**Background**

A farm machinery supplier sells equipment to spraying contractors through its own dealers. Its customers need a battery-powered crop-spraying drone for fields that are too wet, steep or small for a tractor. Two people take it from field to field on a pick-up, refill it at the headland and change its battery there. Dealers repair it with hand tools.

**Goals**

- Carry 70 litres of spray liquid (70 kg).
- Spray at least 7 L/min, in drops of 100 to 300 microns.
- Empty one full tank on one battery charge.
- Give a peak thrust of at least 1.5 times the loaded weight.
- Pack for the road without tools, to at most 2.5 m long and 1.0 m wide.
- Fill through an opening at least 90 mm wide.
- Let a dealer replace a damaged rotor arm with hand tools.

**Constraints**

- Take-off mass below 150 kg, the limit of the operators' licence class.
- It must take the contractors' present battery: 18 cells, 68.4 V, 40 Ah, 17.25 kg, with a body 267 x 121 mm in plan and 370 mm high over its handle. It goes in and out from above, without tools.
- Work outdoors from 0 to 40 °C in dust and spray chemicals, and be hosed down daily.
- 400 a year.
- Works cost at most 9,000 dollars without the battery.
- The maker works light alloys and plastics. It has no composites workshop, and a mould must pay for itself within two years at this volume. Assembly is by hand, with a small press.

# The design

**What the brief asks of the structure**

I budget 54.55 kg with the battery in and the tank empty. A tally of the pieces comes nearer 61 kg, so I size for 61 + 70 = 131 kg. Each rotor then lifts 33 kgf in hover, and 1.5 times the weight needs 49 kgf. I design for 57 kgf (559 N) at peak, and set the arm a proof load of 885 N.

**1. Rotors large enough for one charge per tank**

The propellers are 1,356 mm across, on axes 1,900 mm apart sideways and 1,470 mm lengthways. Front and rear tips pass 114 mm apart. Hover at 131 kg draws about 290 A, or 19.8 kW. Power falls as the tank empties; its mean is about 0.64 of that, so 8.75 minutes of spraying takes 1.85 kWh of the battery's 2.74. Propellers of 1,100 mm would pack smaller, but need 23% more power and leave little for flying to and from the row.

Direct-drive outrunners avoid a gearbox. Hover needs about 21.5 N m of the 22 N m that the motor gives steadily, which is a thin margin: a hot run at 40 °C must confirm it, or the stator must grow. Peak thrust needs 39 N m; 200 A at 0.21 N m/A gives 42.

**2. Seventy litres between the beams**

Hung below the beams at the same ground clearance, even a tank of 472 x 451 x 297 mm would hold only 63 litres. Taller legs would cure that, but raise everything else. I drop the tank through an open frame and let its shoulders widen above the beams. It holds 75 litres to the brim.

The liquid's middle lies 65 mm ahead of the rotors' centre, and the battery 235 mm behind it: 70 x 65 = 4,550 kg mm against 17.25 x 235 = 4,050. The balance moves back as the tank empties, and the rotors must trim that.

The tank is rotationally moulded HDPE with a 3.5 mm wall. A blow mould would not pay at 400 a year. Inserts sit in blind bosses, so no mounting screw pierces the wall. The necks are turned HDPE, spin-welded on.

**3. A frame that can be sawn and bolted**

At peak thrust an arm puts 559 N x 0.803 m = 449 N m into its corner, of which 449 x cos 31° = 385 N m goes into the cross beam. This is 25 x 60 mm 6061 box with a 3 mm wall. At its weakest section, where a cable window meets the rivet-nut holes, that gives about 72 MPa, and the corner's own reach adds a tenth; 6061-T6 yields at about 240. Milled corner blocks enter the beams on tongues and are held by M6 screws. A welded frame would lose its temper at exactly these corners, and a dealer could not replace one beam.

**4. Arms that fold past each other**

Open, the craft is 3.26 m wide. Arms that come off would part every cable and hose on each trip, so they fold. With upright pins, the front and rear arms of one side would meet. The pins lean 11°, so front arms go back and up, and rear arms forward and down. Springy clips on the side beams hold them.

The arm is a bought carbon tube, 50 x 46 mm. At the proof load it sees 885 x 731 / 3,480 = 186 MPa at the socket's mouth, which its maker must confirm it bears. It weighs 0.40 kg; aluminium of this size would weigh 0.70.

A 12 mm pin carries one side of the joint. On the other, a lever swings a roller behind a cam hook and draws the faces together. A screwed collar would be simpler, but slower and easy to leave loose. An eccentric roller pin sets the closing force: 80 N at the lever, for an estimated 3.5 kN of clamping. Because the pin leans, thrust also tries to turn the joint, with 449 x sin 11° / 0.080 = 1.1 kN at the roller. Bending is harder on it: about 14 kN, shared by pin and roller. In a loaded hover it is still about 8 kN. The clamping covers neither, so the lower edge may spring open slightly in flight.

**5. Thick blades without a composites workshop**

The blades are glass-filled nylon, 15 mm thick at the root. Whether their moulds pay, at 3,200 a year in two hands, is still to be costed. One shot so thick would have voids, so a core of about a third of the thickness is moulded first and the blade over it. Root stress is estimated at 25 MPa in hover and 36 at peak; a long spin test must show that moist nylon bears it at 40 °C. Each blade folds on its own bolt. Friction and the motor's cogging alone would let a folded pair swing out on the road, so four red hook-and-loop straps, 25 mm wide and 1 m long, come in the box. Each goes round the atomizer's stem under its collar, up past both sides of the arm's end and over both blades. The model lacks them so far.

**6. Drop size apart from flow**

Pressure nozzles tie drop size to flow. I hang a spinning disc below each rotor, 88 mm across and driven at 8,000 rpm: 37 m/s at the rim. The motor sits in an aluminium cup that passes its heat to the rotor's wash. A diaphragm pump on the tank's front wall feeds all four heads.

**7. Current and liquid through the hinges**

Two 20 x 6 mm copper bars feed the controllers, two from each end: 145 / 120 = 1.2 A/mm² in hover. Leads and hoses run inside the beams, through 32 mm ways in the hinges, and lie in each tube in a helix that pays out as the arm folds. Flight electronics have a supply separate from pump and lamps.

The flight controller is also to fence the craft in, at most 6 m above the ground and at 7 m/s; these settings aren't in the model yet. If a rotor fails, it cuts the other three. I allow half a second for that and 3 m/s for their last push; the fall takes 1.1 s. With 10 m of sliding and 2 m for the craft's own reach, that makes 10 x 1.6 + 10 + 2 = 28 m. The fence's edge is therefore set 40 m from people, and the crew walk up only when the rotors stand still. That is for level ground. Down a slope of 15° the fall takes 1.4 s and the sliding about 22 m, which makes 10 x 1.9 + 22 + 2 = 43 m, and more on wet grass. On a slope the craft therefore flies only while nobody is downhill of it.

**Making**

- Beams: sawn and drilled, with milled cable windows in the cross beams. Corners, hinges and levers: milled, the hinges and levers in 7075.
- Pins and motor shafts: 420 stainless, turned, hardened and ground.
- Trays, deck, straps: laser-cut 5052, the trays and straps bent.
- Covers: moulded ASA. Bus housing, atomizer guards and arm end caps: moulded nylon.
- Filler and vent caps: moulded PP, with the thread cut on the lathe, since an unscrewing mould would not pay.
- Bought: motor kits, controllers, bearings, tubes, pump, valve, meter, radars, camera, flight electronics, seals, safety label and blade straps.

**Assembly and service**

1. Bolt the frame, then the hinge bases and skids.
2. Build each motor. The shaft goes through the upper bearing with that inner ring backed; the lower bearing follows, pressed by both rings, so no press force passes through the balls.
3. Build each arm with its leads and hose drawn in, pin it to its hinge and set the eccentric.
4. Fit battery guides, socket and bus bars, then lower, shim and screw the tank.
5. Fit trays, plumbing, deck and covers, then propellers and battery.

An arm comes off by one clipped pin once its leads and hose are undone and drawn out of the frame.

**Check against the brief**

- 70 litres: met, 75 to the brim.
- Flow: to be tested; the pump is rated at 8 L/min, and the hoses and heads should ask for about 2.5 bar.
- Drops of 100 to 300 microns: to be tested.
- One charge per tank: to be tested; 1.85 of 2.74 kWh by calculation.
- Thrust: to be tested; 4 x 57 / 131 = 1.74 by calculation.
- Packed size: met, about 2.25 x 0.8 m of the 2.5 x 1.0 allowed, with the blades folded together in line with the arms.
- Loading by two people: to be tried; (61 - 17.25) / 2 = 22 kg each with the battery out.
- Filling: met, 106 mm at the strainer's mouth for the 90 asked.
- Arm replaced with hand tools: not shown. One clipped pin frees it, but its signal plug is too wide for the deck's 5 mm port, so the grommet there must be slit to let the lead out sideways.
- Take-off mass: met, 125 kg by budget and 131 by tally, below 150.
- Battery: fit not shown. The 0.4 mm of play at the guides has to cover heat and the scatter of case and frame, so the contractors' batteries must be measured, with their lugs and plugs. Its two latches are worked by hand.
- Weather, chemicals and hosing: to be tested.
- Payback of the moulds within two years at 400 a year: not costed.
- Works cost: not costed. This and the payback need quotes before release. Sawn beams, the rotational mould and lathe-cut cap threads serve it.

Weak spots, all still open:

- The tank's side screws have 0.4 mm of room with their sleeves, while their inserts, 52 mm apart, can stray by 0.8 + 0.008 x 52 = 1.2 mm. I expect some tanks to need a hole eased, so one hole in each side beam must become a slot with 1.2 mm of room each way, and the shims' 7 mm slots must widen to 8.
- There is no wired stop button; the handset disarms the motors, and the battery's own switch cuts all power. Whoever holds the handset could start the rotors beside people at the tank, so a label behind the filler tells them to switch the battery off there before they fill the tank or change the battery. A label isn't enough: the craft must get a lockable stop that keeps the motors disarmed.
- Four rotors leave no reserve if one fails. The fence, and on a slope an empty downhill side, keep people clear of the fall; how soon the other three are cut, and how far they still push, is to be tested. The buyer has yet to say whether his contractors can keep such distances.
- At the proof load of 885 N the latch's two 8 mm pins are at about their yield, and must be thicker.
- A joint that stays shut in flight: missed. The arm joint is clamped with less than a loaded hover asks, 3.5 kN where peak thrust needs over 8.1, so its faces may work and wear; how fast is to be tested.

To be done next. The model that follows doesn't have this yet, and it holds up its release:

- Cut back the middle of the arm joint's faces, so that they meet only along their upper and lower edges, and clamp them so that the lower edge stays shut at peak thrust. That takes more than 14 / 2 + 1.1 = 8.1 kN at the roller; force, lever, hook and pins have to be worked out, and may grow, but a hand must still shut the lever.

design.py (build123d, millimetres) builds the pieces and their assembly, and ends with product, the parts list, where each made piece names the folder of its shop programs. Its other words: bodies: what moves as one, the first standing still; joins: how the copies of a body hold; joints: a tree, each at 0 in the pose drawn; stops: copies that meet at the end of a range; springs: their two ends; cables: drawn only; order: each copy with the way it comes from, and how far; show: about six seconds of the product at work; yearly: how many are made in a year; spec: the ratings, loads, sizes and flows of such a product; drives: what moves each axis; tools: tool points with their payload; balances: it walks, flies, swims or balances. Part 1 of 5:

FILE: design.py
"""Crop-spraying quadcopter with a 70 litre tank. The nose points to -y; millimetres and degrees."""

import functools
import math

from build123d import *


# ---- Layout
MOTOR_X, MOTOR_Y = 950, 735  # rotor axes from the middle
ARM_Z = 505  # axis of the arms and beams above the floor
ARM_ANGLE = 31  # an open arm, from the cross axis
ARM_L = 803  # joint face of the hinge to the rotor axis
FOLD_LEAN = 11  # the fold axes lean, so that the front arms pass over the rear ones
FOLD = 125
CORNERS = [(1, -1), (-1, -1), (-1, 1), (1, 1)]  # signs of x and y
CORNER_NAMES = ["front right", "front left", "rear left", "rear right"]
ROTOR_POSE = [48, 133, 54, 128]
PITCH = {2.5: 0.45, 3: 0.5, 4: 0.7, 5: 0.8, 6: 1, 8: 1.25}
CLEAR = {2.5: 2.9, 3: 3.4, 4: 4.5, 5: 5.5, 6: 6.6, 8: 9}
RIVET_HOLE, RIVET_HEAD, RIVET_BEHIND, RIVET_THREAD = 6, 7, 6, 4.5  # M4 rivet nuts in the beams, with a small sunk head, as set
LEAD_IN = 0.5
DRAFT = 1.5

# ---- Frame
BEAM_W, BEAM_H, BEAM_R, SIDE_WALL, CROSS_WALL = 25, 60, 2, 2, 3  # a cross beam carries 380 N m at peak thrust, a side beam 230
BEAM_X, BEAM_END = 192.5, 272  # side beams: middle line, half length
CROSS_Y, CROSS_END = 312.5, 160  # cross beams
BEAM_BOLTS_Y, CROSS_BOLTS_X, BOLT_Z, FRAME_SCREW = (222, 241, 260), (114, 127, 140, 153), 20, 6  # tightened to 12 N m, the screws carry the moments by friction
TANK_BOLT_Y, TANK_SLEEVE_D, TANK_SLEEVE_L = 26, 8, 24  # a sleeve keeps each screw from crushing the beam
SHIM, SHIM_T, SHIM_DROP, SHIMS = (84, 46), 2, 8, 2  # the tank is lowered in with room at each side, and up to four shims then fill what its moulding leaves
SHELF_SCREWS_X = (-100, -25, 25, 100)  # trays and deck on the cross beams, clear of the windows' full height
WINDOW_X, WINDOW_W, WINDOW_H, WINDOW_R = 78, 52, 40, 10  # cable windows in the cross beams
SOCKET_SCREWS = [(x, z) for x in (-40, 40) for z in (-14, 14)]
BLOCK_H, BLOCK_FACE = 66, 58
BLOCK_BACK = [(214, 344), (180, 344), (CROSS_END, 328), (CROSS_END, BEAM_END), (246, BEAM_END)]
BLOCK_WELL = [(174, 285), (226, 285), (213, 307), (189, 316), (189, 326), (174, 326)]  # the cables turn here, behind walls of 13 and 14
TONGUE_GAP, SIDE_TONGUE, CROSS_TONGUE, TONGUE_WAY = 26, 60, 52, 25
TONGUE_PLAY, TONGUE_R, TONGUE_LEAD = 0.8, 2, 1.5  # for the scatter and the inside corners of box section as it is extruded
INNER_R = 5.5  # inside corners of the milled blocks

# ---- Landing gear
SKID_D, SKID_WALL, SKID_R = 30, 2, 68
SKID_X, SKID_Y = 277, 404  # where a leg's axis meets that of its foot
SPLAY = 10  # the legs lean in, from the side and from the front
ARCH_Y, ARCH_H, ARCH_SLOPE = 238, 109, 50
LEG_SOCKET_D, LEG_SLEEVE_D, LEG_SOCKET_L, LEG_STOP = 56, 38, 58, 22
LEG_BOLT_DOWN, LEG_DOWEL_R, LEG_DOWEL = 46, 18, 5
BAR_D, BAR_WALL, BAR_Z, BAR_SHORT = 20, 1.5, 176, 20
TEE_WALL, TEE_UP, TEE_REACH, TEE_WEB, TEE_GAP = 3.5, 32, 75, 52, 0.3
TEE_SCREWS, BAR_BOLT_X = [(31, 19), (26, -19)], 63
RADAR_CLAMP_X, RADAR_CLAMP_T, RADAR_CLAMP_D, RADAR_DROP, RADAR_SCREW_Y, RADAR_PINCH_Z = 45, 8, 28, 19, 17, 18

# ---- Arm hinge: x runs along the arm from the joint face, z along the pin
TUBE_D, TUBE_BORE, TUBE_FROM, TUBE_PAST = 50, 46, 6, 64
BASE_T, BASE_H, BASE_SIDE, BASE_FORK = 24, 68, 31, 26.4
BASE_SCREWS, BASE_SINK = [(y, z) for y in (-18, 18) for z in (-22, 22)], 8.5
BASE_DOWEL, BASE_DOWEL_Y = 5, 21  # two dowels set the roll of the arm
WAY_D, WAY_BUSH = 32, (2.5, 12)  # cable way through the hinge, and the wall and length of the bush in each of its mouths
PIN_Y, PIN_D, KNUCKLE_R, KNUCKLE_H, FORK_GAP = 39, 12, 11.5, 41, 43.1
BUSH_D, BUSH_L, BUSH_FLANGE, BUSH_WALL = 14, 12, 20, 1
SOCKET_H, SOCKET_TOP_W, SOCKET_SIDE, SOCKET_BLOCK, SOCKET_L, SOCKET_COLLAR, SOCKET_BEVEL = 62, 52, 30, 56, 72, 58, 8
EAR_Y, EAR_H, EAR_FROM, CLAMP_Y, CLAMP_X = 42, 22, 22, 36, (37, 50)
SLIT, SLIT_SAW_D, SLIT_SAW = 1.5, 50, (40, 48.5)
TUBE_SEAT, TUBE_SCREW_X = TUBE_D + 0.1, 20  # the tube is set in sealant, which also fills the slit
SOCKET_POCKETS, SOCKET_POCKET, SOCKET_POCKET_Y = (12, 28, 44), (13, 10, 1.5), 10.5  # leave ribs on the socket's top and underside
LATCH_Y, LEVER_X, ROLLER_X, ROLLER_D, LATCH_PIN_D, RIB_H, RIB_Y = -41, -12, 22, 12, 8, 24, -50
HOOK_R, HOOK_SWEEP, HOOK_WRAP = 14, 28, 2  # the hook draws the joint in by 0.65, and the roller then drops past its crest
ECCENTRIC, ROLLER_JOURNALS, ROLLER_HEAD = 0.5, (9.5, 6), (14, 11, 4)  # the roller's pin is turned until the lever shuts with 80 N, which clamps with 3.5 kN, and is then locked
LEVER_W, LEVER_GAP, LEVER_OPEN, LEVER_FORK_END, LEVER_POCKET_END, LEVER_FLOOR = 36.4, 24.4, 40, 60, 88, -38.5
LEVER_OUTLINE = [(-24, -38), (-24, -44), (-18, -49), (26, -49), (44, -53), (60, -53), (90, -44), (125, -35), (125, -28), (100, -28), (82, -33), (-16, -33)]
LEVER_TAPER = [(84, LEVER_W / 2), (106, 8), (125, 7)]
TRIGGER_PIVOT, TRIGGER_PIN_D, TRIGGER_W, TRIGGER_PRESS = (51, -47.5), 4, 24, 15
TRIGGER_OUTLINE = [(18, -47), (18, -50), (44, -53), (80, -52), (80, -46), (60, -46), (56, -42.5), (46, -42.5), (46, -35.6), (49.9, -35.6), (49.9, -34.4), (47.5, -32.4), (41.5, -32.4), (39.5, -43), (32, -47)]
TRIGGER_THROAT = [(46, -42.5), (46, -35.6), (39.5, -43), (32, -47), (60, -46)]  # its inside corners
KEEPER_X, KEEPER_Y = 52, -36  # the screw head that the trigger hooks under, set and then locked by its nut
SPRING_X, SPRING_D, SPRING_WIRE, SPRING_FREE, SPRING_SEAT = 70, 6, 0.6, 18, 3
SPRING_L = LEVER_FLOOR - TRIGGER_OUTLINE[4][1] + 2 * SPRING_SEAT
CLIP_Y, CLIP_W, CLIP_WALL, CLIP_STRUT, CLIP_PLATE, CLIP_PLATE_T = 161, 20, 12, 5, (38, 58), 4  # hard TPU, Shore 72 D
CLIP_MOUTH, CLIP_TILT = 43, 6  # the mouth faces the arm as it swings in, and lets it go at about 100 N
CLIP_R, CLIP_FLARE = 25.5, 10  # the bore flares to both sides, since the folded arm lies 10 degrees askew in it
CLIP_POCKET, CLIP_POCKETS, CLIP_WEB = (30.2, 34.4), 6, 3  # radii and number of the pockets in each face, and the web between them
CLIP_SCREWS = [(y, z) for y in (-14, 14) for z in (-20, 20)]

# ---- Rotor drive: heights from the arm's axis
SADDLE_L, SADDLE_W, SADDLE_H, SADDLE_RING, SADDLE_WINDOW, SADDLE_HOLE = 86, 76, 36, 14, 21, 30
SADDLE_BORE, SADDLE_SLEEVE_D = TUBE_D - 0.06, 10  # the halves shut on each other, and sleeves carry the screws' force on to the motor's hub
SADDLE_DOWEL, SADDLE_DOWEL_X, SADDLE_DOWEL_Z = 6, 36, (22, 42)  # two dowels go through hub, saddle and tube, and set the rotor's axis
SADDLE_PAD, SADDLE_EAR, SADDLE_BEVEL = 51, 14, 4
SADDLE_SCREWS = [(x, y) for x in (-36, 36) for y in (-31, 31)]
HUB_FLANGE_D, HUB_FLANGE_TOP, HUB_TOP, HUB_NOTCH, HUB_NOTCH_R = 110, 46, 81, 26, 42
HUB_VENTS, HUB_VENT_D, HUB_VENT_R = 10, 14, 28
STATOR_D, STATOR_BORE, STATOR_Z, STATOR_TEETH, WINDING = 123, 76, (53, 78), 36, 4
BEARING_BORE, BEARING_D, BEARING_W, BEARING_INNER, BEARING_Z = 17, 35, 10, 22.8, (40, 71)  # 6003-2RS C3
BELL_D, BELL_TOP, BELL_WEB, BELL_SPIGOT_D, BELL_BOSS_D = 136, 93, 89, 130, 46
BELL_VENTS, BELL_VENT_W, BELL_VENT_TOP = 18, 15, 87
RING_Z, RING_BORE, MAGNETS = (48, 82), 124, 42
SHAFT_HEAD_D, SHAFT_Z, CIRCLIP_GROOVE = 22, (37, 95), 16.2
PROP_SCREWS = [(x, y) for x in (-12, 12) for y in (-12, 12)]
PIVOT_R, PROP_W, PROP_WING, PROP_POST, PROP_PLATE_Z, PROP_WINDOW = 48, 36, (95, 103), (53, 36), (123, 129), (32, 10)
EYE_D, EYE_H, SLEEVE_D, WASHER_D, WASHER_T, BLADE_FOLD = 42, 17.3, 12, 30, 1, 90
WAVE_GAP = 0.7  # a wave spring, 1.7 high when free, presses in it with 100 N
BLADE_Z = PROP_WING[1] + WAVE_GAP + WASHER_T + EYE_H / 2
# distance from the pivot, leading edge, trailing edge, pitch angle, thickness, camber, share of the chord at which it is thickest; the tips are 1356 apart
# Twist and camber give 32 kgf at 1950 rpm and 21 N m, and 57 kgf at 2570 rpm and 39 N m. The blade is solid, with its mass well forward: even in moist
# glass-filled nylon it is free of flutter and divergence to 3300 rpm, and its root bears 25 MPa in a loaded hover and 36 at peak thrust
BLADE_ROWS = [(9, 17, -17, 0, 14.5, 0, 0.45), (18, 21.3, -21.3, 0, 15, 0, 0.45), (38, 21, -22, 2, 14.5, 0, 0.42), (68, 22, -27, 6, 13, 0, 0.35), (110, 26, -42, 9, 11.5, 1.7, 0.28),
              (165, 31, -62, 10.5, 10.5, 4.9, 0.25), (230, 32, -58, 10.5, 9.5, 5.2, 0.25), (330, 30, -50, 10, 8.2, 4.6, 0.25), (450, 26, -40, 9, 5.7, 3.6, 0.25),
              (555, 22, -30, 8, 4.2, 2.6, 0.25), (607, 18, -23, 7.5, 3, 1.7, 0.25), (630, 6, -16, 7, 2, 0.5, 0.25)]
BLADE_EDGE = 1  # thickness of the trailing edge
# So thick a blade would have voids if it were one shot. A core of the same nylon is moulded first, and the blade over it
CORE_SHARE, CORE_NOSE, CORE_EYE = 0.36, 3, (35, 5.7)  # its share of the thickness, how far it lies behind the leading edge, and its eye
CORE_BACK = (0.9, 0.9, 0.9, 0.85, 0.75, 0.68, 0.66, 0.6, 0.45)  # share of the chord at which it ends, in each row that it reaches
ESC_X, ESC_Z, ESC_W, ESC_ENTRY_X = (-224, -72), (28, 68), 60, -200
ESC_CRADLE, ESC_WAY, PAD_W, PAD_T, PAD_SQUEEZE = (ESC_X[0] - 2, -119), (40, 24), 36, 3, 1  # the foam keeps the strap taut, and seals the cable way
ESC_SPIGOT_Z, ESC_SEAM_X = 18, -113  # the controller's spigot stands in the tube's slot, and keeps it off the rotor
PHASE_Z, PHASE_DUCT = 41, (-56, 29, 1.2)  # end, width and wall of the duct that keeps the phase leads off the magnet ring
STRAP_X, STRAP_T, STRAP_W, STRAP_TOP, STRAP_SCREW_X, STRAP_SCREW_Z, STRAP_SLOT = -152, 1.5, (36, 66), 41, 25, 34, 3  # its slots let it be drawn taut
END_CAP_X, END_CAP_WALL, LAMP_D, END_CAP_EAR, END_CAP_SCREW = (48, 78), 2.5, 22, (9, -40), (55.5, -34)

# ---- Atomizer: heights from the arm's axis
HOLDER_FLANGE_D, HOLDER_FLANGE_T, HOLDER_NECK_D, HOLDER_COLLAR_D, HOLDER_COLLAR_Z = 58, 4, 34, 50, (-48, -66)
HOLDER_SCREWS = [(x, y) for x in (-16, 16) for y in (-16, 16)]
STEM_D, STEM_BORE, STEM_THREAD, STEM_THREAD_L, FINE_PITCH, CONE_Z = 26, 19, 24, 11, 1.5, (-157, -175)
CONE_D, CONE_SPIGOT_D, CONE_SPIGOT_END, GASKET_D, GASKET_T = 47, 41, -184, 52, 3
GASKET_BORE = 40  # stretched onto the cone
SHELL_D, SHELL_BORE, SHELL_WALL, SHELL_FLOOR, FLARE_D, FLARE_Z = 45, 39, 2.5, -218, 96, (-228, -233)
GUARD_BORE, GUARD_BOSSES, GUARD_BOSS_R = 24, 4, 40
SPINNER_D, SPINNER_L, SPINNER_SCREW_Y, SPINDLE_D, NOZZLE_R, DRIVER = 24, 26, 8, 4, 16.5, (18, 4)
FEED_D, FEED_WALL, FEED_BEND_R, FEED_BEND, FEED_Z, FEED_X = 4, 0.5, 10, 45, (-228, -196, -150), 3  # the feed tube: outlet, first bend and top
DRIP_D, DRIP_Z = 11.5, (-162, -122)  # the anti-drip valve in the stem
DISC_D, DISC_FLOOR_D, DISC_Z, DISC_WALL, DISC_HUB_TOP, DISC_VANES, DISC_TEETH = 88, 66, (-249, -240), 2, -236, 12, 36

# ---- Tank: half outlines in plan (x, y) and from the front (x, z), and whole ones from the side (y, z)
TANK_WALL, TANK_R, TANK_FRONT, TANK_BACK, TANK_SIDE, TANK_FLOOR = 3.5, 12, -290, 161, 176, 178
SHOULDER_X, SHOULDER_Z, TANK_TOP = 236, ARM_Z + BEAM_H / 2, 683
BELLY = ([(115, TANK_FRONT), (TANK_SIDE, -232), (TANK_SIDE, 113), (126, TANK_BACK)],
         [(142, TANK_FLOOR), (TANK_SIDE, 212), (TANK_SIDE, 600)],
         [(TANK_FRONT, 242), (-210, TANK_FLOOR), (-110, TANK_FLOOR), (TANK_BACK, 213), (TANK_BACK, 600), (TANK_FRONT, 600)])
SHOULDER = ([(115, TANK_FRONT), (SHOULDER_X, TANK_FRONT + 58 * (SHOULDER_X - 115) / 61), (SHOULDER_X, 119), (194, TANK_BACK)],
            [(222, SHOULDER_Z), (SHOULDER_X, 549), (SHOULDER_X, 645), (186, 700)],
            [(TANK_FRONT, SHOULDER_Z), (TANK_BACK, SHOULDER_Z), (TANK_BACK, 662), (138, TANK_TOP), (-135, TANK_TOP), (-200, 664), (TANK_FRONT, 636)])
PANELS_Y, PANEL_Z, PANEL_DEPTH = [(-211, -111), (-19, 89)], (274, 472), 4
GRIP_Y, GRIP_TOP, GRIP_DEPTH = (-117, 60), 586, 8
NECK_Y = -65
FILLER_AT, FILLER_TILT = (175, NECK_Y, 727), 16  # the middle of each neck's rim
VENT_AT, DRAIN_AT = (-100, NECK_Y, 717), (-97, -160, 154)
# The necks are pieces of their own, spin-welded into the tank
FILLER_D, FILLER_BORE, FILLER_SPIGOT, FILLER_NECK_H = 136, 110, 116, 24
VENT_D, VENT_BORE, VENT_SPIGOT, VENT_NECK_H = 68, 54, 62, VENT_AT[2] - TANK_TOP
DRAIN_D, DRAIN_BORE, DRAIN_SPIGOT, DRAIN_NECK_H = 64, 40, 48, TANK_FLOOR - DRAIN_AT[2]
NECK_PITCH, NECK_THREAD_L, NECK_TIP, NECK_PILOT, CAP_WALL, CAP_GASKET_T = 3, 17, 2.5, 5, 2.5, 2
FILLER_LAND_R = 61  # the filler's gasket presses on a narrow land, so that 2 to 3 N m shut the cap
GASKET_SQUEEZE, FOAM_SQUEEZE = 0.5, 1  # the gaskets are cut from sheet so much thicker than they sit; closed-cell foam lets a hand shut the caps
BREATHER_D = 8
FILLER_CAP_H, FILLER_RIBS, VENT_CAP_H, VENT_RIBS = 22, 16, 31, 12
PUMP_Y, PUMP_SCREWS, PUMP_PORT_X, PUMP_PORT_Z = -327, [(x, z) for x in (-44, 44) for z in (308, 384)], 48, 414
PUMP_STUDS_Z, PUMP_OUTLET = (327, 365), (24, -340)
PUMP_HOLE_D, LEVEL_SLOT_L = 6, 10  # wide holes in the pump's foot and a slot at the sensor's top take up what the tank shrinks
WIDE_WASHER = (12, 4.3, 1.6)  # DIN 7349, M4: thick enough to bridge them, under screws tightened to 1 N m
SPARE_INSERTS = [(-95, 379), (-96, 292), (-58, 292), (103, 368), (103, 330)]
INSERT, SIDE_INSERT, BOSS_WALL = (8, 11), (16, 14), TANK_WALL + 0.3  # each sits in a blind boss, so that no screw hole goes through the wall
SUCTION_Z, SUCTION_D, SUCTION_SPIGOT, SUCTION_BARB = 372, 28, (22, 10), (11, 14)  # the pump draws through the wall behind it
FOOT_D, FOOT_H = 36, 36  # the strainer on the dip hose
LEVEL_X, LEVEL_Z = 100, (240, 450)  # level sensor on the back wall
LABEL_AT, LABEL = (140, 55), (90, 60, 0.3)  # safety label on the flat top, behind the filler

# ---- Covers: outlines as for the tank
COVER_WALL, COVER_R, COVER_RIM, COVER_STEP_Z, COVER_STEP_Y = 2.5, 6, 473, 541, (368, 362)
NOSE = ([(183, -450), (222, -402), (222, -250)], [(220, 440), (217, 538), (186, 599)], [(-449, 440), (-266, 440), (-269, 599), (-441, 599)])
RIDGE = (None, [(74, 440), (57, 627)], [(-460, 440), (-280, 440), (-284, 627), (-448, 627)])
NOSE_CLEAR = [(117, -294), (160, -253)]  # round the tank
DOME_AT, DOME_D, DOME_TOP = (171, -325), 42, 609
TAIL = ([(182, 433), (216, 400), (216, 250)], [(72, 440), (213, 440), (209, 562), (192, 580), (84, 580)], [(270, 440), (432, 440), (427, 560), (408, 580), (273, 580)])
BRIDGE = (None, [(110, 440), (106, 552)], [(280, 440), (438, 440), (433, 540), (421, 552), (283, 552)])
TAIL_CLEAR = [(138, 300), (141, 250)]  # round the battery
TAIL_FRAME = ([(322, 535), (322, 550), (327, 555), (372, 555), (377, 550), (377, 465), (355, 465), (355, 535)], 1.2)  # a raised edge round the root of each rear arm
TRAY_BACK, TRAY_EDGES = [(CROSS_END - 4, 301), (CROSS_END - 4, 345), (190, 362)], {-1: (211, 400, 178, 443), 1: (204, 397, 178, 426)}
SHEET_T, SHEET_R, TRAY_LIP, COVER_SCREW_Z, COVER_SCREW_Y, CLINCH_HOLE = 2, 2, (26, 20), 488, 384, 5.4

# ---- Battery and what the covers hide
BATTERY = (267, 121, 370)
BATTERY_Y, BATTERY_Z, BATTERY_LUG, BATTERY_R = 235, (240, 585), (16, 80, 12), 9
GUIDE_Y, GUIDE_PLAY, GUIDE_WALL, GUIDE_LIP = (163, 270, 299.9), 0.4, 8, 16
GUIDE_SLEEVE_D, GUIDE_FLANGE, GUIDE_DRIVER_D = 9, (12, 1), 13  # flanged sleeves keep the screws' force off the acetal
FUNNEL, FUNNEL_ANGLE = 6, 30  # with the chamfer on its foot, the battery finds its bay from 10 aside
TURN_AT, TURN_D, TURN_REACH, TURN_H, TURN_RANGE = (160, 206), 16, 24, 16 - WAVE_GAP, 100
PLUNGER_R, PLUNGER_PIN, PLUNGER_TRAVEL, PLUNGER_THREAD = 14, 4, 4, (8, 1, 15)  # an index plunger locks each turn button
LATCH_INSERT = (6, 10)  # heat-set, M5
BUS_L, BUS_W, BUS_T, BUS_Y, BUS_TOPS, BUS_LUGS_X, BUS_FEED_X = 180, 20, 6, 378, (495, 520), (-81, -65, 65, 81), 14
BUS_ROOMS, BUS_WALL, BUS_RIBS_X, BUS_SCREWS = ((478.5, 501), (503.5, 526)), 2.5, (46, 73), [(14, 483), (-14, 508)]  # a closed room for each pole
SOCKET_W, SOCKET_Y, SOCKET_Z, PLUG_Z = 64, (CROSS_Y + BEAM_W / 2, BUS_Y - BUS_W / 2), (477, 557), (558, 592)
PLUG_PLAY = 1.5  # the guides hold the battery, and its plug floats
POWER_AT, FLIGHT_SUPPLY_AT, MODULE_SCREW = (0, 408), (-146, 400), 18
METER_AT, VALVE_AT, MANIFOLD_AT, PORT_Z, PLUMBING_SCREW = (24, -392), (-8, -392), (-40, -392), 490, 11
NOSE_WAY, HOSE_WAY, TAIL_WAY, WAY_HOLE = (54, -416), (24, -344), (140, 350), 20  # grommets in the trays
TIES_Z = (400, 320, 240)  # hold the height radar's lead to the back of a leg
POSTS = [(-140, -420), (140, -420)]
BRACKET_Y, BRACKET_W, BRACKET_END, BRACKET_SCREWS = -430, 50, 352, [(-16, -414), (16, -414)]
CAMERA_Z, FRONT_RADAR_Z = 445, 381
DECK_Z, DECK_Y, DECK_WAY, DECK_PORTS = ARM_Z + BEAM_H / 2, (-301, -430), (85, -343, 52, 22), (6, 7, 5)  # number, pitch and size of the sealed ports in each slot
FLIGHT_AT, RECEIVER_AT, ANTENNA_AT, RADIO_ANTENNA_AT = (-108, -388), (108, -388), (152, -331), (100, -423)
BOARD_AT, BOARD_SIZE, BOARD_T, BOARD_STAND = (0, -380), (120, 80), 1.6, 10
STANDOFF_SHANK = 4.2
PLUG_H = 14  # sockets on the hub board, with their plugs
PLUGS = {"supply": (-38, 25), "front left": (-48, 12), "rear left": (-32, 12), "valve": (-46, -3), "flight controller": (-42, -20), "front right": (48, 12), "rear right": (32, 12),
         "flow meter": (38, 27), "camera": (32, -3), "front radar": (48, -3), "height radar": (48, -18), "radio link": (32, -18)}
BOARD_HOLES = [(x, y) for x in (-55, 55) for y in (-35, 35)]

UP = (Align.CENTER, Align.CENTER, Align.MIN)
PLUS_X, MINUS_X, PLUS_Y, MINUS_Y, PLUS_Z, MINUS_Z = (1, 0, 0), (-1, 0, 0), (0, 1, 0), (0, -1, 0), (0, 0, 1), (0, 0, -1)


# ================================================================ Features that many pieces share
def sin(angle):
    return math.sin(math.radians(angle))


def cos(angle):
    return math.cos(math.radians(angle))


def tan(angle):
    return math.tan(math.radians(angle))


def facing(point, way):
    """A place whose z axis points along way."""
    return Location(Plane(Vector(point), z_dir=Vector(way)))


def point(place, *local):
    return (place * Pos(*local)).position


def way(place, *local):
    return point(place, *local) - place.position


def rods(points, along, d, length, mode=Mode.ADD):
    with Locations(*[facing(p, along) for p in points]):
        Cylinder(d / 2, length, align=UP, mode=mode)


def holes(points, along, d, depth):
    rods(points, along, d, depth, Mode.SUBTRACT)


def tapped(points, along, thread, depth):
    """Blind threads, drilled three pitches deeper."""
    holes(points, along, thread, depth)
    holes(points, along, round(thread - PITCH[thread] + 0.01, 1), depth + 3 * PITCH[thread])


def lead_in(points, along, d):
    with Locations(*[facing(p, along) for p in points]):
        Cone(d / 2 + LEAD_IN, d / 2, LEAD_IN, align=UP, mode=Mode.SUBTRACT)


def block(x, y, z, mode=Mode.ADD):
    """A box between two values on each axis."""
    with Locations((sum(x) / 2, sum(y) / 2, sum(z) / 2)):
        Box(abs(x[1] - x[0]), abs(y[1] - y[0]), abs(z[1] - z[0]), mode=mode)


def both(half):
    return (-half, half)


def outline(points, plane=Plane.XY, radius=0, inset=0):
    """A sketch of one polygon, with rounded corners or drawn in."""
    turn = sum(a[0] * b[1] - a[1] * b[0] for a, b in zip(points, points[1:] + points[:1]))
    with BuildSketch(plane) as sketch:
        Polygon(*(points if turn > 0 else points[::-1]), align=None)
        if inset:
            offset(amount=-inset, kind=Kind.INTERSECTION)
        if radius:
            fillet(sketch.vertices(), radius)
    return sketch.sketch


def mirrored(half):
    return half + [(-a, b) for a, b in half[::-1]]


def spin(profile, mode=Mode.ADD):
    """Revolves a profile of (radius, z) about the z axis."""
    revolve(outline(profile, Plane.XZ), Axis.Z, mode=mode)


def ring(outer, inner, height):
    with BuildPart() as piece:
        Cylinder(outer / 2, height, align=UP)
        Cylinder(inner / 2, height, align=UP, mode=Mode.SUBTRACT)
    return piece.part


def three_views(views, radius, inset=0, draft=0, whole=False, sunk=()):
    """A faceted body with rounded edges, from its plan, front and side outlines; with inset, the room inside it."""
    plan, front, side = views
    with BuildPart() as piece:
        extrude(outline(front if whole else mirrored(front), Plane.XZ, inset=radius), 600, both=True)
        extrude(outline(side, Plane.YZ, inset=radius), 600, both=True, mode=Mode.INTERSECT)
        if plan:
            foot = min(z for _, z in front)
            extrude(outline(mirrored(plan), Plane.XY.offset(foot), inset=radius), 560, taper=draft, mode=Mode.INTERSECT)
        for hollow in sunk:
            add([hollow, hollow.mirror(Plane.YZ)], mode=Mode.SUBTRACT)
        offset(amount=radius - inset, kind=Kind.ARC)
    return piece.part


# ================================================================ Frames of reference
def arm_frame(k):
    """At the hinge's joint face: x out along the open arm, z up."""
    sx, sy = CORNERS[k]
    heading = math.degrees(math.atan2(sy * sin(ARM_ANGLE), sx * cos(ARM_ANGLE)))
    return Pos(sx * MOTOR_X, sy * MOTOR_Y, ARM_Z) * Rot(0, 0, heading) * Pos(-ARM_L, 0, 0)


def turned_over(k):
    return CORNERS[k][0] * CORNERS[k][1] > 0


def hinge_frame(k):
    """The arm's frame rolled so that z is the fold axis and the pin lies toward +y."""
    rise = -CORNERS[k][1] * FOLD_LEAN
    return arm_frame(k) * Rot(180 - rise if turned_over(k) else rise, 0, 0)


def pin_frame(k, x, y):
    """On a pin of the hinge, with z upward."""
    return hinge_frame(k) * Pos(x, y, 0) * Rot(180 * turned_over(k), 0, 0)


def motor_frame(k):
    return arm_frame(k) * Pos(ARM_L, 0, 0)


def rotor_frame(k):
    return Pos(motor_frame(k).position) * Rot(0, 0, ROTOR_POSE[k])


def leg_up(sx, sy):
    return Vector(-sx * cos(SPLAY) * sin(SPLAY), -sy * sin(SPLAY), cos(SPLAY) ** 2)


def on_leg(sx, sy, z):
    up = leg_up(sx, sy)
    return Vector(sx * SKID_X, sy * SKID_Y, SKID_D / 2) + up * ((z - SKID_D / 2) / up.Z)


def leg_frame(sx, sy):
    """Under the corner block: z up the leg, x outward."""
    up = leg_up(sx, sy)
    return Location(Plane(on_leg(sx, sy, ARM_Z - BLOCK_H / 2), x_dir=Vector(PLUS_Z) - up * up.Z, z_dir=up))


def leg_dowel(sx, sy):
    up = leg_up(sx, sy)
    return on_leg(sx, sy, ARM_Z - BLOCK_H / 2) - Vector(up.X, up.Y, 0).normalized() * LEG_DOWEL_R


def tee_frame(sx, sy):
    """Where a crossbar meets a leg: x along the bar, the leg in the xy plane."""
    inward = Vector(-sx, 0, 0)
    return Location(Plane(on_leg(sx, sy, BAR_Z), x_dir=inward, z_dir=inward.cross(leg_up(sx, sy))))


def clip_centre():
    """Where the folded front arm passes its clip: out from the beam's face, and up from its middle."""
    folded = hinge_frame(0) * Pos(0, PIN_Y, 0) * Rot(0, 0, FOLD) * Pos(0, -PIN_Y, 0)
    along = way(folded, 1, 0, 0)
    centre = folded.position + along * ((CLIP_Y - folded.position.Y) / along.Y)
    return round(centre.X - BEAM_X - BEAM_W / 2, 1), round(centre.Z - ARM_Z, 1)


LEG_TILT = math.degrees(math.acos(leg_up(1, 1).Z))
TEE_ANGLE = math.degrees(math.acos(-leg_up(1, 1).X))
BAR_L = round(2 * (on_leg(1, 1, BAR_Z).X - BAR_SHORT))
BAR_HOLE_X = on_leg(1, 1, BAR_Z).X - BAR_BOLT_X
FILLER = Pos(FILLER_AT) * Rot(0, FILLER_TILT, 0)
VENT = Pos(VENT_AT)
DRAIN = Pos(DRAIN_AT) * Rot(180, 0, 0)


# ================================================================ Frame
def box_section(plane, length, wall):
    with BuildSketch(plane) as section:
        RectangleRounded(BEAM_W, BEAM_H, BEAM_R)
        Rectangle(BEAM_W - 2 * wall, BEAM_H - 2 * wall, mode=Mode.SUBTRACT)
    extrude(section.sketch, length / 2, both=True)


def rivet_holes(points, along):
    holes(points, along, RIVET_HOLE, CROSS_WALL)
    lead_in(points, along, RIVET_HOLE)


def make_side_beam():
    """Along y; +x is its outer face."""
    face = BEAM_W / 2
    with BuildPart() as beam:
        box_section(Plane.XZ, 2 * BEAM_END, SIDE_WALL)
        holes([(face, sy * y, z) for sy in (1, -1) for y in BEAM_BOLTS_Y for z in both(BOLT_Z)], MINUS_X, CLEAR[FRAME_SCREW], BEAM_W)
        holes([(face, y, 0) for y in both(TANK_BOLT_Y)], MINUS_X, CLEAR[6], BEAM_W)
        holes([(face, y, 0) for y in both(TANK_BOLT_Y)], MINUS_X, TANK_SLEEVE_D + 0.2, SIDE_WALL)
        rivet_holes([(face, middle + y, z) for middle in both(CLIP_Y) for y, z in CLIP_SCREWS], MINUS_X)
    return beam.part


def make_cross_beam():
    """Along x; +y is its outer face."""
    face = BEAM_W / 2
    with BuildPart() as beam:
        box_section(Plane.YZ, 2 * CROSS_END, CROSS_WALL)
        holes([(sx * x, face, z) for sx in (1, -1) for x in CROSS_BOLTS_X for z in both(BOLT_Z)], MINUS_Y, CLEAR[FRAME_SCREW], CROSS_WALL)
        rivet_holes([(x, face, z) for x, z in SOCKET_SCREWS], MINUS_Y)
        for s in (1, -1):
            rivet_holes([(x, 0, s * BEAM_H / 2) for x in SHELF_SCREWS_X], (0, 0, -s))
        with BuildSketch(Plane.XZ.offset(-face)):
            with Locations(*[(x, 0) for x in both(WINDOW_X)]):
                RectangleRounded(WINDOW_W, WINDOW_H, WINDOW_R)
        extrude(amount=CROSS_WALL, mode=Mode.SUBTRACT)
    return beam.part


BLOCK_SEAT = Pos(0, 0, -ARM_Z) * hinge_frame(3) * Pos(-BASE_T, 0, 0)  # where the hinge base sits on the right rear block
SIDE_FACE, CROSS_FACE = BEAM_X + BEAM_W / 2 - SIDE_WALL, CROSS_Y + BEAM_W / 2 - CROSS_WALL  # the screws draw the tongues against the beams' outer walls
SIDE_WIDE, CROSS_WIDE = (BEAM_W - 2 * wall - TONGUE_PLAY for wall in (SIDE_WALL, CROSS_WALL))


def tongue(root, along, length, wall):
    """Two prongs that go into a beam, with the cables between them."""
    wide, high = BEAM_W - 2 * wall - TONGUE_PLAY, (BEAM_H - 2 * wall - TONGUE_PLAY - TONGUE_GAP) / 2
    with BuildPart() as prongs:
        with BuildSketch(Plane(root, x_dir=PLUS_Z, z_dir=along)):
            with Locations(*[(z, 0) for z in both((TONGUE_GAP + high) / 2)]):
                RectangleRounded(high, wide, TONGUE_R)
        extrude(amount=length)
        chamfer(prongs.edges().group_by(Axis(root, along))[-1], TONGUE_LEAD)
    return prongs.part


@functools.cache
def make_corner_block_right():
    """About the middle of the frame, at the right rear; turned over, it serves at the right front."""
    seat = [point(arm_frame(3), -BASE_T, y, 0) for y in both(BLOCK_FACE / 2)]
    into, leg, dowel = way(BLOCK_SEAT, -1, 0, 0), leg_frame(1, 1).position, leg_dowel(1, 1)
    with BuildPart() as corner:
        extrude(outline(BLOCK_BACK + [(p.X, p.Y) for p in seat]), BLOCK_H / 2, both=True)
        extrude(outline(BLOCK_WELL, radius=INNER_R), BLOCK_H / 2, both=True, mode=Mode.SUBTRACT)
        add(tongue((SIDE_FACE - SIDE_WIDE / 2, BEAM_END, 0), MINUS_Y, SIDE_TONGUE, SIDE_WALL))
        add(tongue((CROSS_END, CROSS_FACE - CROSS_WIDE / 2, 0), MINUS_X, CROSS_TONGUE, CROSS_WALL))
        holes([(BEAM_X, BEAM_END, 0)], PLUS_Y, TONGUE_WAY, 16)
        holes([(CROSS_END, CROSS_Y, 0)], PLUS_X, TONGUE_WAY, 20)
        holes([(SIDE_FACE, y, z) for y in BEAM_BOLTS_Y for z in both(BOLT_Z)], MINUS_X, FRAME_SCREW, SIDE_WIDE)
        holes([(x, CROSS_FACE, z) for x in CROSS_BOLTS_X for z in both(BOLT_Z)], MINUS_Y, FRAME_SCREW, CROSS_WIDE)
        holes([point(BLOCK_SEAT, 0, y, 0) for y in both(BASE_DOWEL_Y)], into, BASE_DOWEL, 8)
        holes([BLOCK_SEAT.position], into, WAY_D, 36)
        tapped([point(BLOCK_SEAT, 0, y, z) for y, z in BASE_SCREWS], into, 8, 16.5)
        holes([(leg.X, leg.Y, BLOCK_H / 2)], MINUS_Z, CLEAR[8], BLOCK_H)
        holes([(dowel.X, dowel.Y, BLOCK_H / 2)], MINUS_Z, LEG_DOWEL + 0.1, 8)
        holes([(dowel.X, dowel.Y, -BLOCK_H / 2)], PLUS_Z, LEG_DOWEL + 0.1, 8)
    return corner.part


def make_corner_block_left():
    with BuildPart() as corner:
        add(mirror(make_corner_block_right(), Plane.YZ, mode=Mode.PRIVATE))
    return corner.part


def clip_room():
    """The bore and the mouth, about the folded arm's axis; the mouth opens toward +x."""
    lip = [(0, CLIP_MOUTH / 2), (15, CLIP_MOUTH / 2), (25, CLIP_MOUTH / 2 + 5.5), (25, 45), (60, 45)]
    with BuildPart() as room:
        for s in (1, -1):
            with Locations(Rot(90 - 90 * s, 0, 0)):
                Cone(CLIP_R, CLIP_R + CLIP_W / 2 * tan(CLIP_FLARE), CLIP_W / 2, align=UP)
            loft([outline([(x, -z) for x, z in lip] + lip[::-1], Plane.XY.offset(s * up), inset=-up * tan(CLIP_FLARE)) for up in (0, CLIP_W / 2)], ruled=True)
    return room.part


def clip_pockets():
    """They leave the C two rims, a web and ribs."""
    with BuildPart() as pockets:
        with BuildPart(mode=Mode.PRIVATE) as pocket:
            (inner, outer), low, high = CLIP_POCKET, CLIP_WEB / 2, CLIP_W / 2
            revolve(outline([(inner + 0.2, low), (outer - 0.2, low), (outer, high), (inner, high)], Plane.XZ), Axis.Z, 36)
        for n in range(CLIP_POCKETS):
            add([turn * Rot(0, 0, 57 + 42 * n) * pocket.part for turn in (Location(), Rot(180, 0, 0))])
    return pockets.part


def make_stow_clip():
    """x = 0 on the beam's face. A C takes the folded arm, on two struts from the plate."""
    out, up = clip_centre()
    middle, about_arm = CLIP_R + CLIP_WALL - 3, Location(Plane.XZ) * Pos(out, up, 0) * Rot(0, 0, CLIP_TILT)
    with BuildPart() as clip:
        with BuildSketch(Plane.XZ):
            with Locations((out, up)):
                Circle(CLIP_R + CLIP_WALL)
            for foot, head in (((0, 26), (out - middle + 1, up + 8)), ((0, -14), (out - 8, up - middle + 1))):
                run = Vector(head) - Vector(foot)
                with Locations((Vector(head) + Vector(foot)) / 2):
                    Rectangle(run.length, CLIP_STRUT, rotation=math.degrees(math.atan2(run.Y, run.X)))
            with Locations((CLIP_PLATE_T / 2 - 20, 0)):
                Rectangle(40, 200, mode=Mode.SUBTRACT)
        extrude(amount=CLIP_W / 2, both=True)
        add([about_arm * clip_room(), about_arm * clip_pockets()], mode=Mode.SUBTRACT)
        with BuildSketch(Plane.YZ):
            RectangleRounded(*CLIP_PLATE, 3)
        extrude(amount=CLIP_PLATE_T)
        holes([(0, y, z) for y, z in CLIP_SCREWS], PLUS_X, CLEAR[4], CLIP_PLATE_T)
    return clip.part


def shim_plan():
    """Its slots go up over the tank's two screws."""
    with BuildSketch() as plan:
        RectangleRounded(*SHIM, 4)
        with Locations(*[(x, SHIM[1] / 2) for x in both(TANK_BOLT_Y)]):
            SlotCenterToCenter(SHIM[1] - 2 * SHIM_DROP, 7, rotation=90, mode=Mode.SUBTRACT)
    return plan.sketch


def make_tank_shim():
    with BuildPart() as shim:
        extrude(shim_plan(), SHIM_T)
    return shim.part


GUIDE_X, GUIDE_FACE = BEAM_X - BEAM_W / 2, BATTERY[0] / 2 + GUIDE_PLAY
GUIDE_SCREWS = [(y, z) for y in BEAM_BOLTS_Y[::2] for z in both(BOLT_Z)]
GUIDE_POCKETS = [(GUIDE_Y[0] + 12, TURN_AT[1] - 7), (TURN_AT[1] + 7, GUIDE_Y[1] - 4)]
PLUNGER_HOLES = [(TURN_AT[0] + PLUNGER_R, TURN_AT[1]), (TURN_AT[0], TURN_AT[1] + PLUNGER_R)]  # shut, and open
FUNNEL_H = FUNNEL / tan(FUNNEL_ANGLE)


def battery_bay(wider=0, z=0):
    with BuildSketch(Plane.XY.offset(z)) as bay:
        with Locations((0, BATTERY_Y)):
            RectangleRounded(BATTERY[0] + 2 * (GUIDE_PLAY + wider), BATTERY[1] + 2 * (GUIDE_PLAY + wider), BATTERY_R + wider)
    return bay.sketch


@functools.cache
def make_battery_guide_right():
    """About the middle of the frame. Its lips hold the battery fore and aft, and its top edge is a funnel."""
    (front, back, end), lip, top = GUIDE_Y, GUIDE_FACE - GUIDE_LIP, BEAM_H / 2
    with BuildPart() as guide:
        with BuildSketch() as plan:
            add(outline([(GUIDE_X, front), (GUIDE_X, back), (GUIDE_FACE + GUIDE_WALL, back), (GUIDE_FACE + GUIDE_WALL, end), (lip, end), (lip, front)]))
            fillet(plan.vertices().sort_by_distance((GUIDE_FACE + GUIDE_WALL, back, 0))[0], INNER_R + 1)
        extrude(amount=top, both=True)
        extrude(battery_bay(), top, both=True, mode=Mode.SUBTRACT)
        loft([battery_bay(0, top - FUNNEL_H), battery_bay(FUNNEL, top)], ruled=True, mode=Mode.SUBTRACT)
        with BuildSketch(Plane.XY.offset(-top)):
            for y in GUIDE_POCKETS:
                with Locations(((GUIDE_FACE + GUIDE_X) / 2, sum(y) / 2)):
                    RectangleRounded(GUIDE_X - GUIDE_FACE - 2 * GUIDE_WALL, y[1] - y[0], INNER_R + 1)
        extrude(amount=BEAM_H - GUIDE_WALL, mode=Mode.SUBTRACT)
        holes([(GUIDE_X, y, z) for y, z in GUIDE_SCREWS], MINUS_X, GUIDE_SLEEVE_D, GUIDE_WALL)
        holes([(GUIDE_FACE, y, z) for y, z in GUIDE_SCREWS], PLUS_X, GUIDE_DRIVER_D, GUIDE_X - GUIDE_WALL - GUIDE_FACE)
        holes([(*TURN_AT, top)], MINUS_Z, LATCH_INSERT[0], LATCH_INSERT[1] + 1)
        holes([(*at, top) for at in PLUNGER_HOLES], MINUS_Z, PLUNGER_PIN + 0.1, PLUNGER_TRAVEL + 0.5)
    return guide.part


def make_battery_guide_left():
    with BuildPart() as guide:
        add(mirror(make_battery_guide_right(), Plane.YZ, mode=Mode.PRIVATE))
    return guide.part


TURN_UNDER = BATTERY_LUG[2] + 0.1


def make_battery_latch():
    """A turn button that swings over the battery's lug; its tail carries the plunger."""
    with BuildPart() as latch:
        for nose, low, high in ((0, 0, TURN_UNDER), (TURN_D / 2 - TURN_REACH, TURN_UNDER, TURN_H)):
            with BuildSketch(Plane.XY.offset(low)):
                with Locations(((nose + PLUNGER_R) / 2, 0)):
                    SlotCenterToCenter(PLUNGER_R - nose, TURN_D)
            extrude(amount=high - low)
        holes([(0, 0, 0)], PLUS_Z, 6.1, TURN_H)
        holes([(PLUNGER_R, 0, 0)], PLUS_Z, PLUNGER_THREAD[0], TURN_H)
    return latch.part


# ================================================================ Landing gear
SKID_PLANE = Plane((SKID_X, 0, SKID_D / 2), x_dir=PLUS_Y, z_dir=(cos(SPLAY), 0, sin(SPLAY)))  # the right skid lies in it
LEG_L = (ARM_Z - BLOCK_H / 2 - SKID_D / 2) / leg_up(1, 1).Z - LEG_STOP
SKID_CORNERS = mirrored([(SKID_Y - LEG_L * sin(SPLAY), LEG_L * cos(SPLAY)), (SKID_Y, 0), (ARCH_Y, 0), (ARCH_Y - ARCH_H / tan(ARCH_SLOPE), ARCH_H)])
LEG_BOLT = Pos(0, 0, -LEG_BOLT_DOWN) * Rot(90, 0, 0)
SKID_HOLES = [SKID_PLANE.location.inverse() * place for sy in (1, -1) for place in (leg_frame(1, sy) * LEG_BOLT, tee_frame(1, sy))]


def make_skid():
    """Flat on the xy plane: two legs, two feet and the arch between them."""
    with BuildPart() as skid:
        with BuildLine() as path:
            FilletPolyline(*SKID_CORNERS, radius=SKID_R)
        with BuildSketch(Plane(path.line @ 0, z_dir=path.line % 0)):
            Circle(SKID_D / 2)
            Circle(SKID_D / 2 - SKID_WALL, mode=Mode.SUBTRACT)
        sweep(path=path.line)
        for hole in SKID_HOLES:
            holes([point(hole, 0, 0, -SKID_D)], way(hole, 0, 0, 1), CLEAR[5], 2 * SKID_D)
    return skid.part


LEG_SOCKET = [(0, 8), (LEG_SOCKET_D / 2, 8), (LEG_SOCKET_D / 2, -12), (LEG_SLEEVE_D / 2, -36), (LEG_SLEEVE_D / 2, 1 - LEG_SOCKET_L), (LEG_SLEEVE_D / 2 - 1, -LEG_SOCKET_L),
              (SKID_D / 2 + 0.1 + LEAD_IN, -LEG_SOCKET_L), (SKID_D / 2 + 0.1, LEAD_IN - LEG_SOCKET_L), (SKID_D / 2 + 0.1, -LEG_STOP), (0, -LEG_STOP)]


def make_leg_socket():
    """z up the leg; its top is cut level."""
    level = Rot(0, LEG_TILT, 0)
    with BuildPart() as socket:
        spin(LEG_SOCKET)
        split(bisect_by=Plane(level), keep=Keep.BOTTOM)
        holes([(0, 0, 0)], way(level, 0, 0, -1), 8, LEG_STOP + 4)
        holes([point(level, LEG_DOWEL_R, 0, 0)], way(level, 0, 0, -1), LEG_DOWEL, 8)
        holes([(0, -SKID_D, -LEG_BOLT_DOWN)], PLUS_Y, CLEAR[5], 2 * SKID_D)
    return socket.part


def make_crossbar():
    with BuildPart() as bar:
        with BuildSketch(Plane.YZ):
            Circle(BAR_D / 2)
            Circle(BAR_D / 2 - BAR_WALL, mode=Mode.SUBTRACT)
        extrude(amount=BAR_L / 2, both=True)
        holes([(x, 0, -BAR_D) for x in both(BAR_HOLE_X)], PLUS_Z, CLEAR[4], 2 * BAR_D)
    return bar.part


TEE_LEG = Vector(cos(TEE_ANGLE), sin(TEE_ANGLE), 0)


def tee_room():
    """The leg and the crossbar, as the tee's halves grip them."""
    with BuildPart() as room:
        rods([TEE_LEG * -2 * TEE_UP], TEE_LEG, SKID_D, 4 * TEE_UP)
        rods([(0, 0, 0)], PLUS_X, BAR_D, 2 * TEE_REACH)
    return room.part


@functools.cache
def tee_body():
    across, reach = Vector(TEE_LEG.Y, -TEE_LEG.X, 0), SKID_D / 2 + TEE_WALL + 2
    top, foot = TEE_LEG * TEE_UP, TEE_LEG * -TEE_UP
    limits = [top - across * reach, foot - across * reach, foot + across * TEE_REACH, Vector(TEE_REACH, -20), Vector(TEE_REACH, 20), top + across * (TEE_REACH - 10)]
    web = [top + across * 16, foot + across * 16, Vector(TEE_WEB - 22, -27), Vector(TEE_WEB, -12), Vector(TEE_WEB, 12), Vector(TEE_WEB - 16, 26)]
    with BuildPart() as tee:
        rods([TEE_LEG * -2 * TEE_UP], TEE_LEG, SKID_D + 2 * TEE_WALL, 4 * TEE_UP)
        rods([(0, 0, 0)], PLUS_X, BAR_D + 2 * TEE_WALL, 2 * TEE_REACH)
        with Locations((0, 0, SKID_D / 2)):
            Cone(6.3, 6, LEG_SLEEVE_D / 2 - SKID_D / 2, align=UP)  # seat for the bolt through the leg
        with Locations((BAR_BOLT_X, 0, BAR_D / 2)):
            Cone(4.8, 4.5, TEE_WALL + 0.5, align=UP)  # and for the one through the crossbar
        extrude(outline([(p.X, p.Y) for p in web]), TEE_WALL + TEE_GAP, taper=2 * DRAFT)
        extrude(outline([(p.X, p.Y) for p in limits], Plane.XY.offset(TEE_GAP)), SKID_D, taper=DRAFT, mode=Mode.INTERSECT)
    return tee.part

def make_tee_half_a():
    with BuildPart() as tee:
        add(tee_body())
        add(tee_room(), mode=Mode.SUBTRACT)
        holes([(x, y, 0) for x, y in TEE_SCREWS + [(BAR_BOLT_X, 0)]], PLUS_Z, CLEAR[4], BAR_D)
        holes([(0, 0, 0)], PLUS_Z, CLEAR[5], SKID_D)
    return tee.part


def make_tee_half_b():
    with BuildPart() as tee:
        add(mirror(make_tee_half_a(), Plane.XY, mode=Mode.PRIVATE))
    return tee.part


def make_radar_clamp():
    """A slit collar on the crossbar, which runs along x, with a foot for the radar."""
    with BuildPart() as clamp:
        with BuildSketch(Plane.YZ) as profile:
            Circle(RADAR_CLAMP_D / 2)
            with Locations((0, RADAR_PINCH_Z - 3)):
                Rectangle(12, 14)
            with Locations((0, 5 - RADAR_DROP)):
                Rectangle(2 * RADAR_SCREW_Y + 10, 10)
            fillet([v for v in profile.vertices() if abs(v.X) < RADAR_CLAMP_D / 2], 2.5)
            Circle(BAR_D / 2, mode=Mode.SUBTRACT)
            with Locations((0, RADAR_PINCH_Z)):
                Rectangle(2.5, 20, mode=Mode.SUBTRACT)
        extrude(amount=RADAR_CLAMP_T / 2, both=True)
        holes([(0, -10, RADAR_PINCH_Z)], PLUS_Y, CLEAR[3], 20)
        holes([(0, y, -RADAR_DROP) for y in both(RADAR_SCREW_Y)], PLUS_Z, 3, 11)
    return clamp.part


# ================================================================ Arm hinge and latch
KNUCKLE_FLAT = KNUCKLE_R * tan(22.5)


def make_hinge_base():
    near = PIN_Y - KNUCKLE_R
    with BuildPart() as base:
        block((-BASE_T, 0), (-BASE_SIDE, near), both(BASE_H / 2))
        with BuildSketch():  # fork for the hinge pin
            with Locations((0, PIN_Y)):
                Circle(KNUCKLE_R)
            add(outline([(-BASE_T, near), (KNUCKLE_FLAT, near), (KNUCKLE_R * sin(45), PIN_Y - KNUCKLE_R * cos(45)), (-KNUCKLE_R * sin(30), PIN_Y + KNUCKLE_R * cos(30)), (-BASE_T, PIN_Y - 1)]))
        extrude(amount=BASE_H / 2, both=True)
        block(both(BASE_T), (BASE_FORK, 2 * PIN_Y), both(FORK_GAP / 2), Mode.SUBTRACT)
        with BuildSketch() as lug:  # carries the latch lever
            add(outline([(-BASE_T, -BASE_SIDE), (-BASE_T, RIB_Y), (0, RIB_Y), (0, -BASE_SIDE)]))
            fillet(lug.vertices().group_by(Axis.Y)[0], 9)
        extrude(amount=RIB_H / 2, both=True)
        holes([(0, PIN_Y, -BASE_H / 2)], PLUS_Z, PIN_D, BASE_H)
        holes([(LEVER_X, LATCH_Y, -RIB_H / 2)], PLUS_Z, LATCH_PIN_D, RIB_H)
        lead_in([(0, PIN_Y, BASE_H / 2)], MINUS_Z, PIN_D)
        lead_in([(0, PIN_Y, -BASE_H / 2)], PLUS_Z, PIN_D)
        holes([(0, 0, 0)], MINUS_X, WAY_D, BASE_T)
        lead_in([(0, 0, 0)], MINUS_X, WAY_D)
        holes([(0, y, 0) for y in both(BASE_DOWEL_Y)], MINUS_X, BASE_DOWEL + 0.1, BASE_T)
        holes([(0, y, z) for y, z in BASE_SCREWS], MINUS_X, CLEAR[8], BASE_T)
        holes([(0, y, z) for y, z in BASE_SCREWS], MINUS_X, 14, BASE_SINK)
    return base.part


def hook_profile():
    """The rib on the socket that the roller swings behind: it climbs a cam, and comes to rest in a seat past the crest."""
    roller, toward = Vector(ROLLER_X, LATCH_Y), Vector(-cos(HOOK_WRAP), -sin(HOOK_WRAP))
    crest, floor, side = roller + toward * ROLLER_D / 2, LATCH_Y + ROLLER_D / 2, -SOCKET_SIDE
    lip = crest + (toward + Vector(cos(HOOK_SWEEP), -sin(HOOK_SWEEP))) * HOOK_R
    with BuildSketch() as profile:
        with BuildLine():
            Polyline(lip, (crest.X - 4, RIB_Y), (3, RIB_Y), (0, RIB_Y + 3), (0, side + 1), (ROLLER_X + 12, side + 1), (ROLLER_X + 12, side))
            RadiusArc((ROLLER_X + 12, side), (ROLLER_X + 12 - INNER_R, side - INNER_R), -INNER_R)
            Polyline((ROLLER_X + 12 - INNER_R, side - INNER_R), (ROLLER_X + 4, floor), (ROLLER_X, floor))
            RadiusArc((ROLLER_X, floor), crest, -ROLLER_D / 2)
            RadiusArc(crest, lip, HOOK_R)
        make_face()
    return profile.sketch
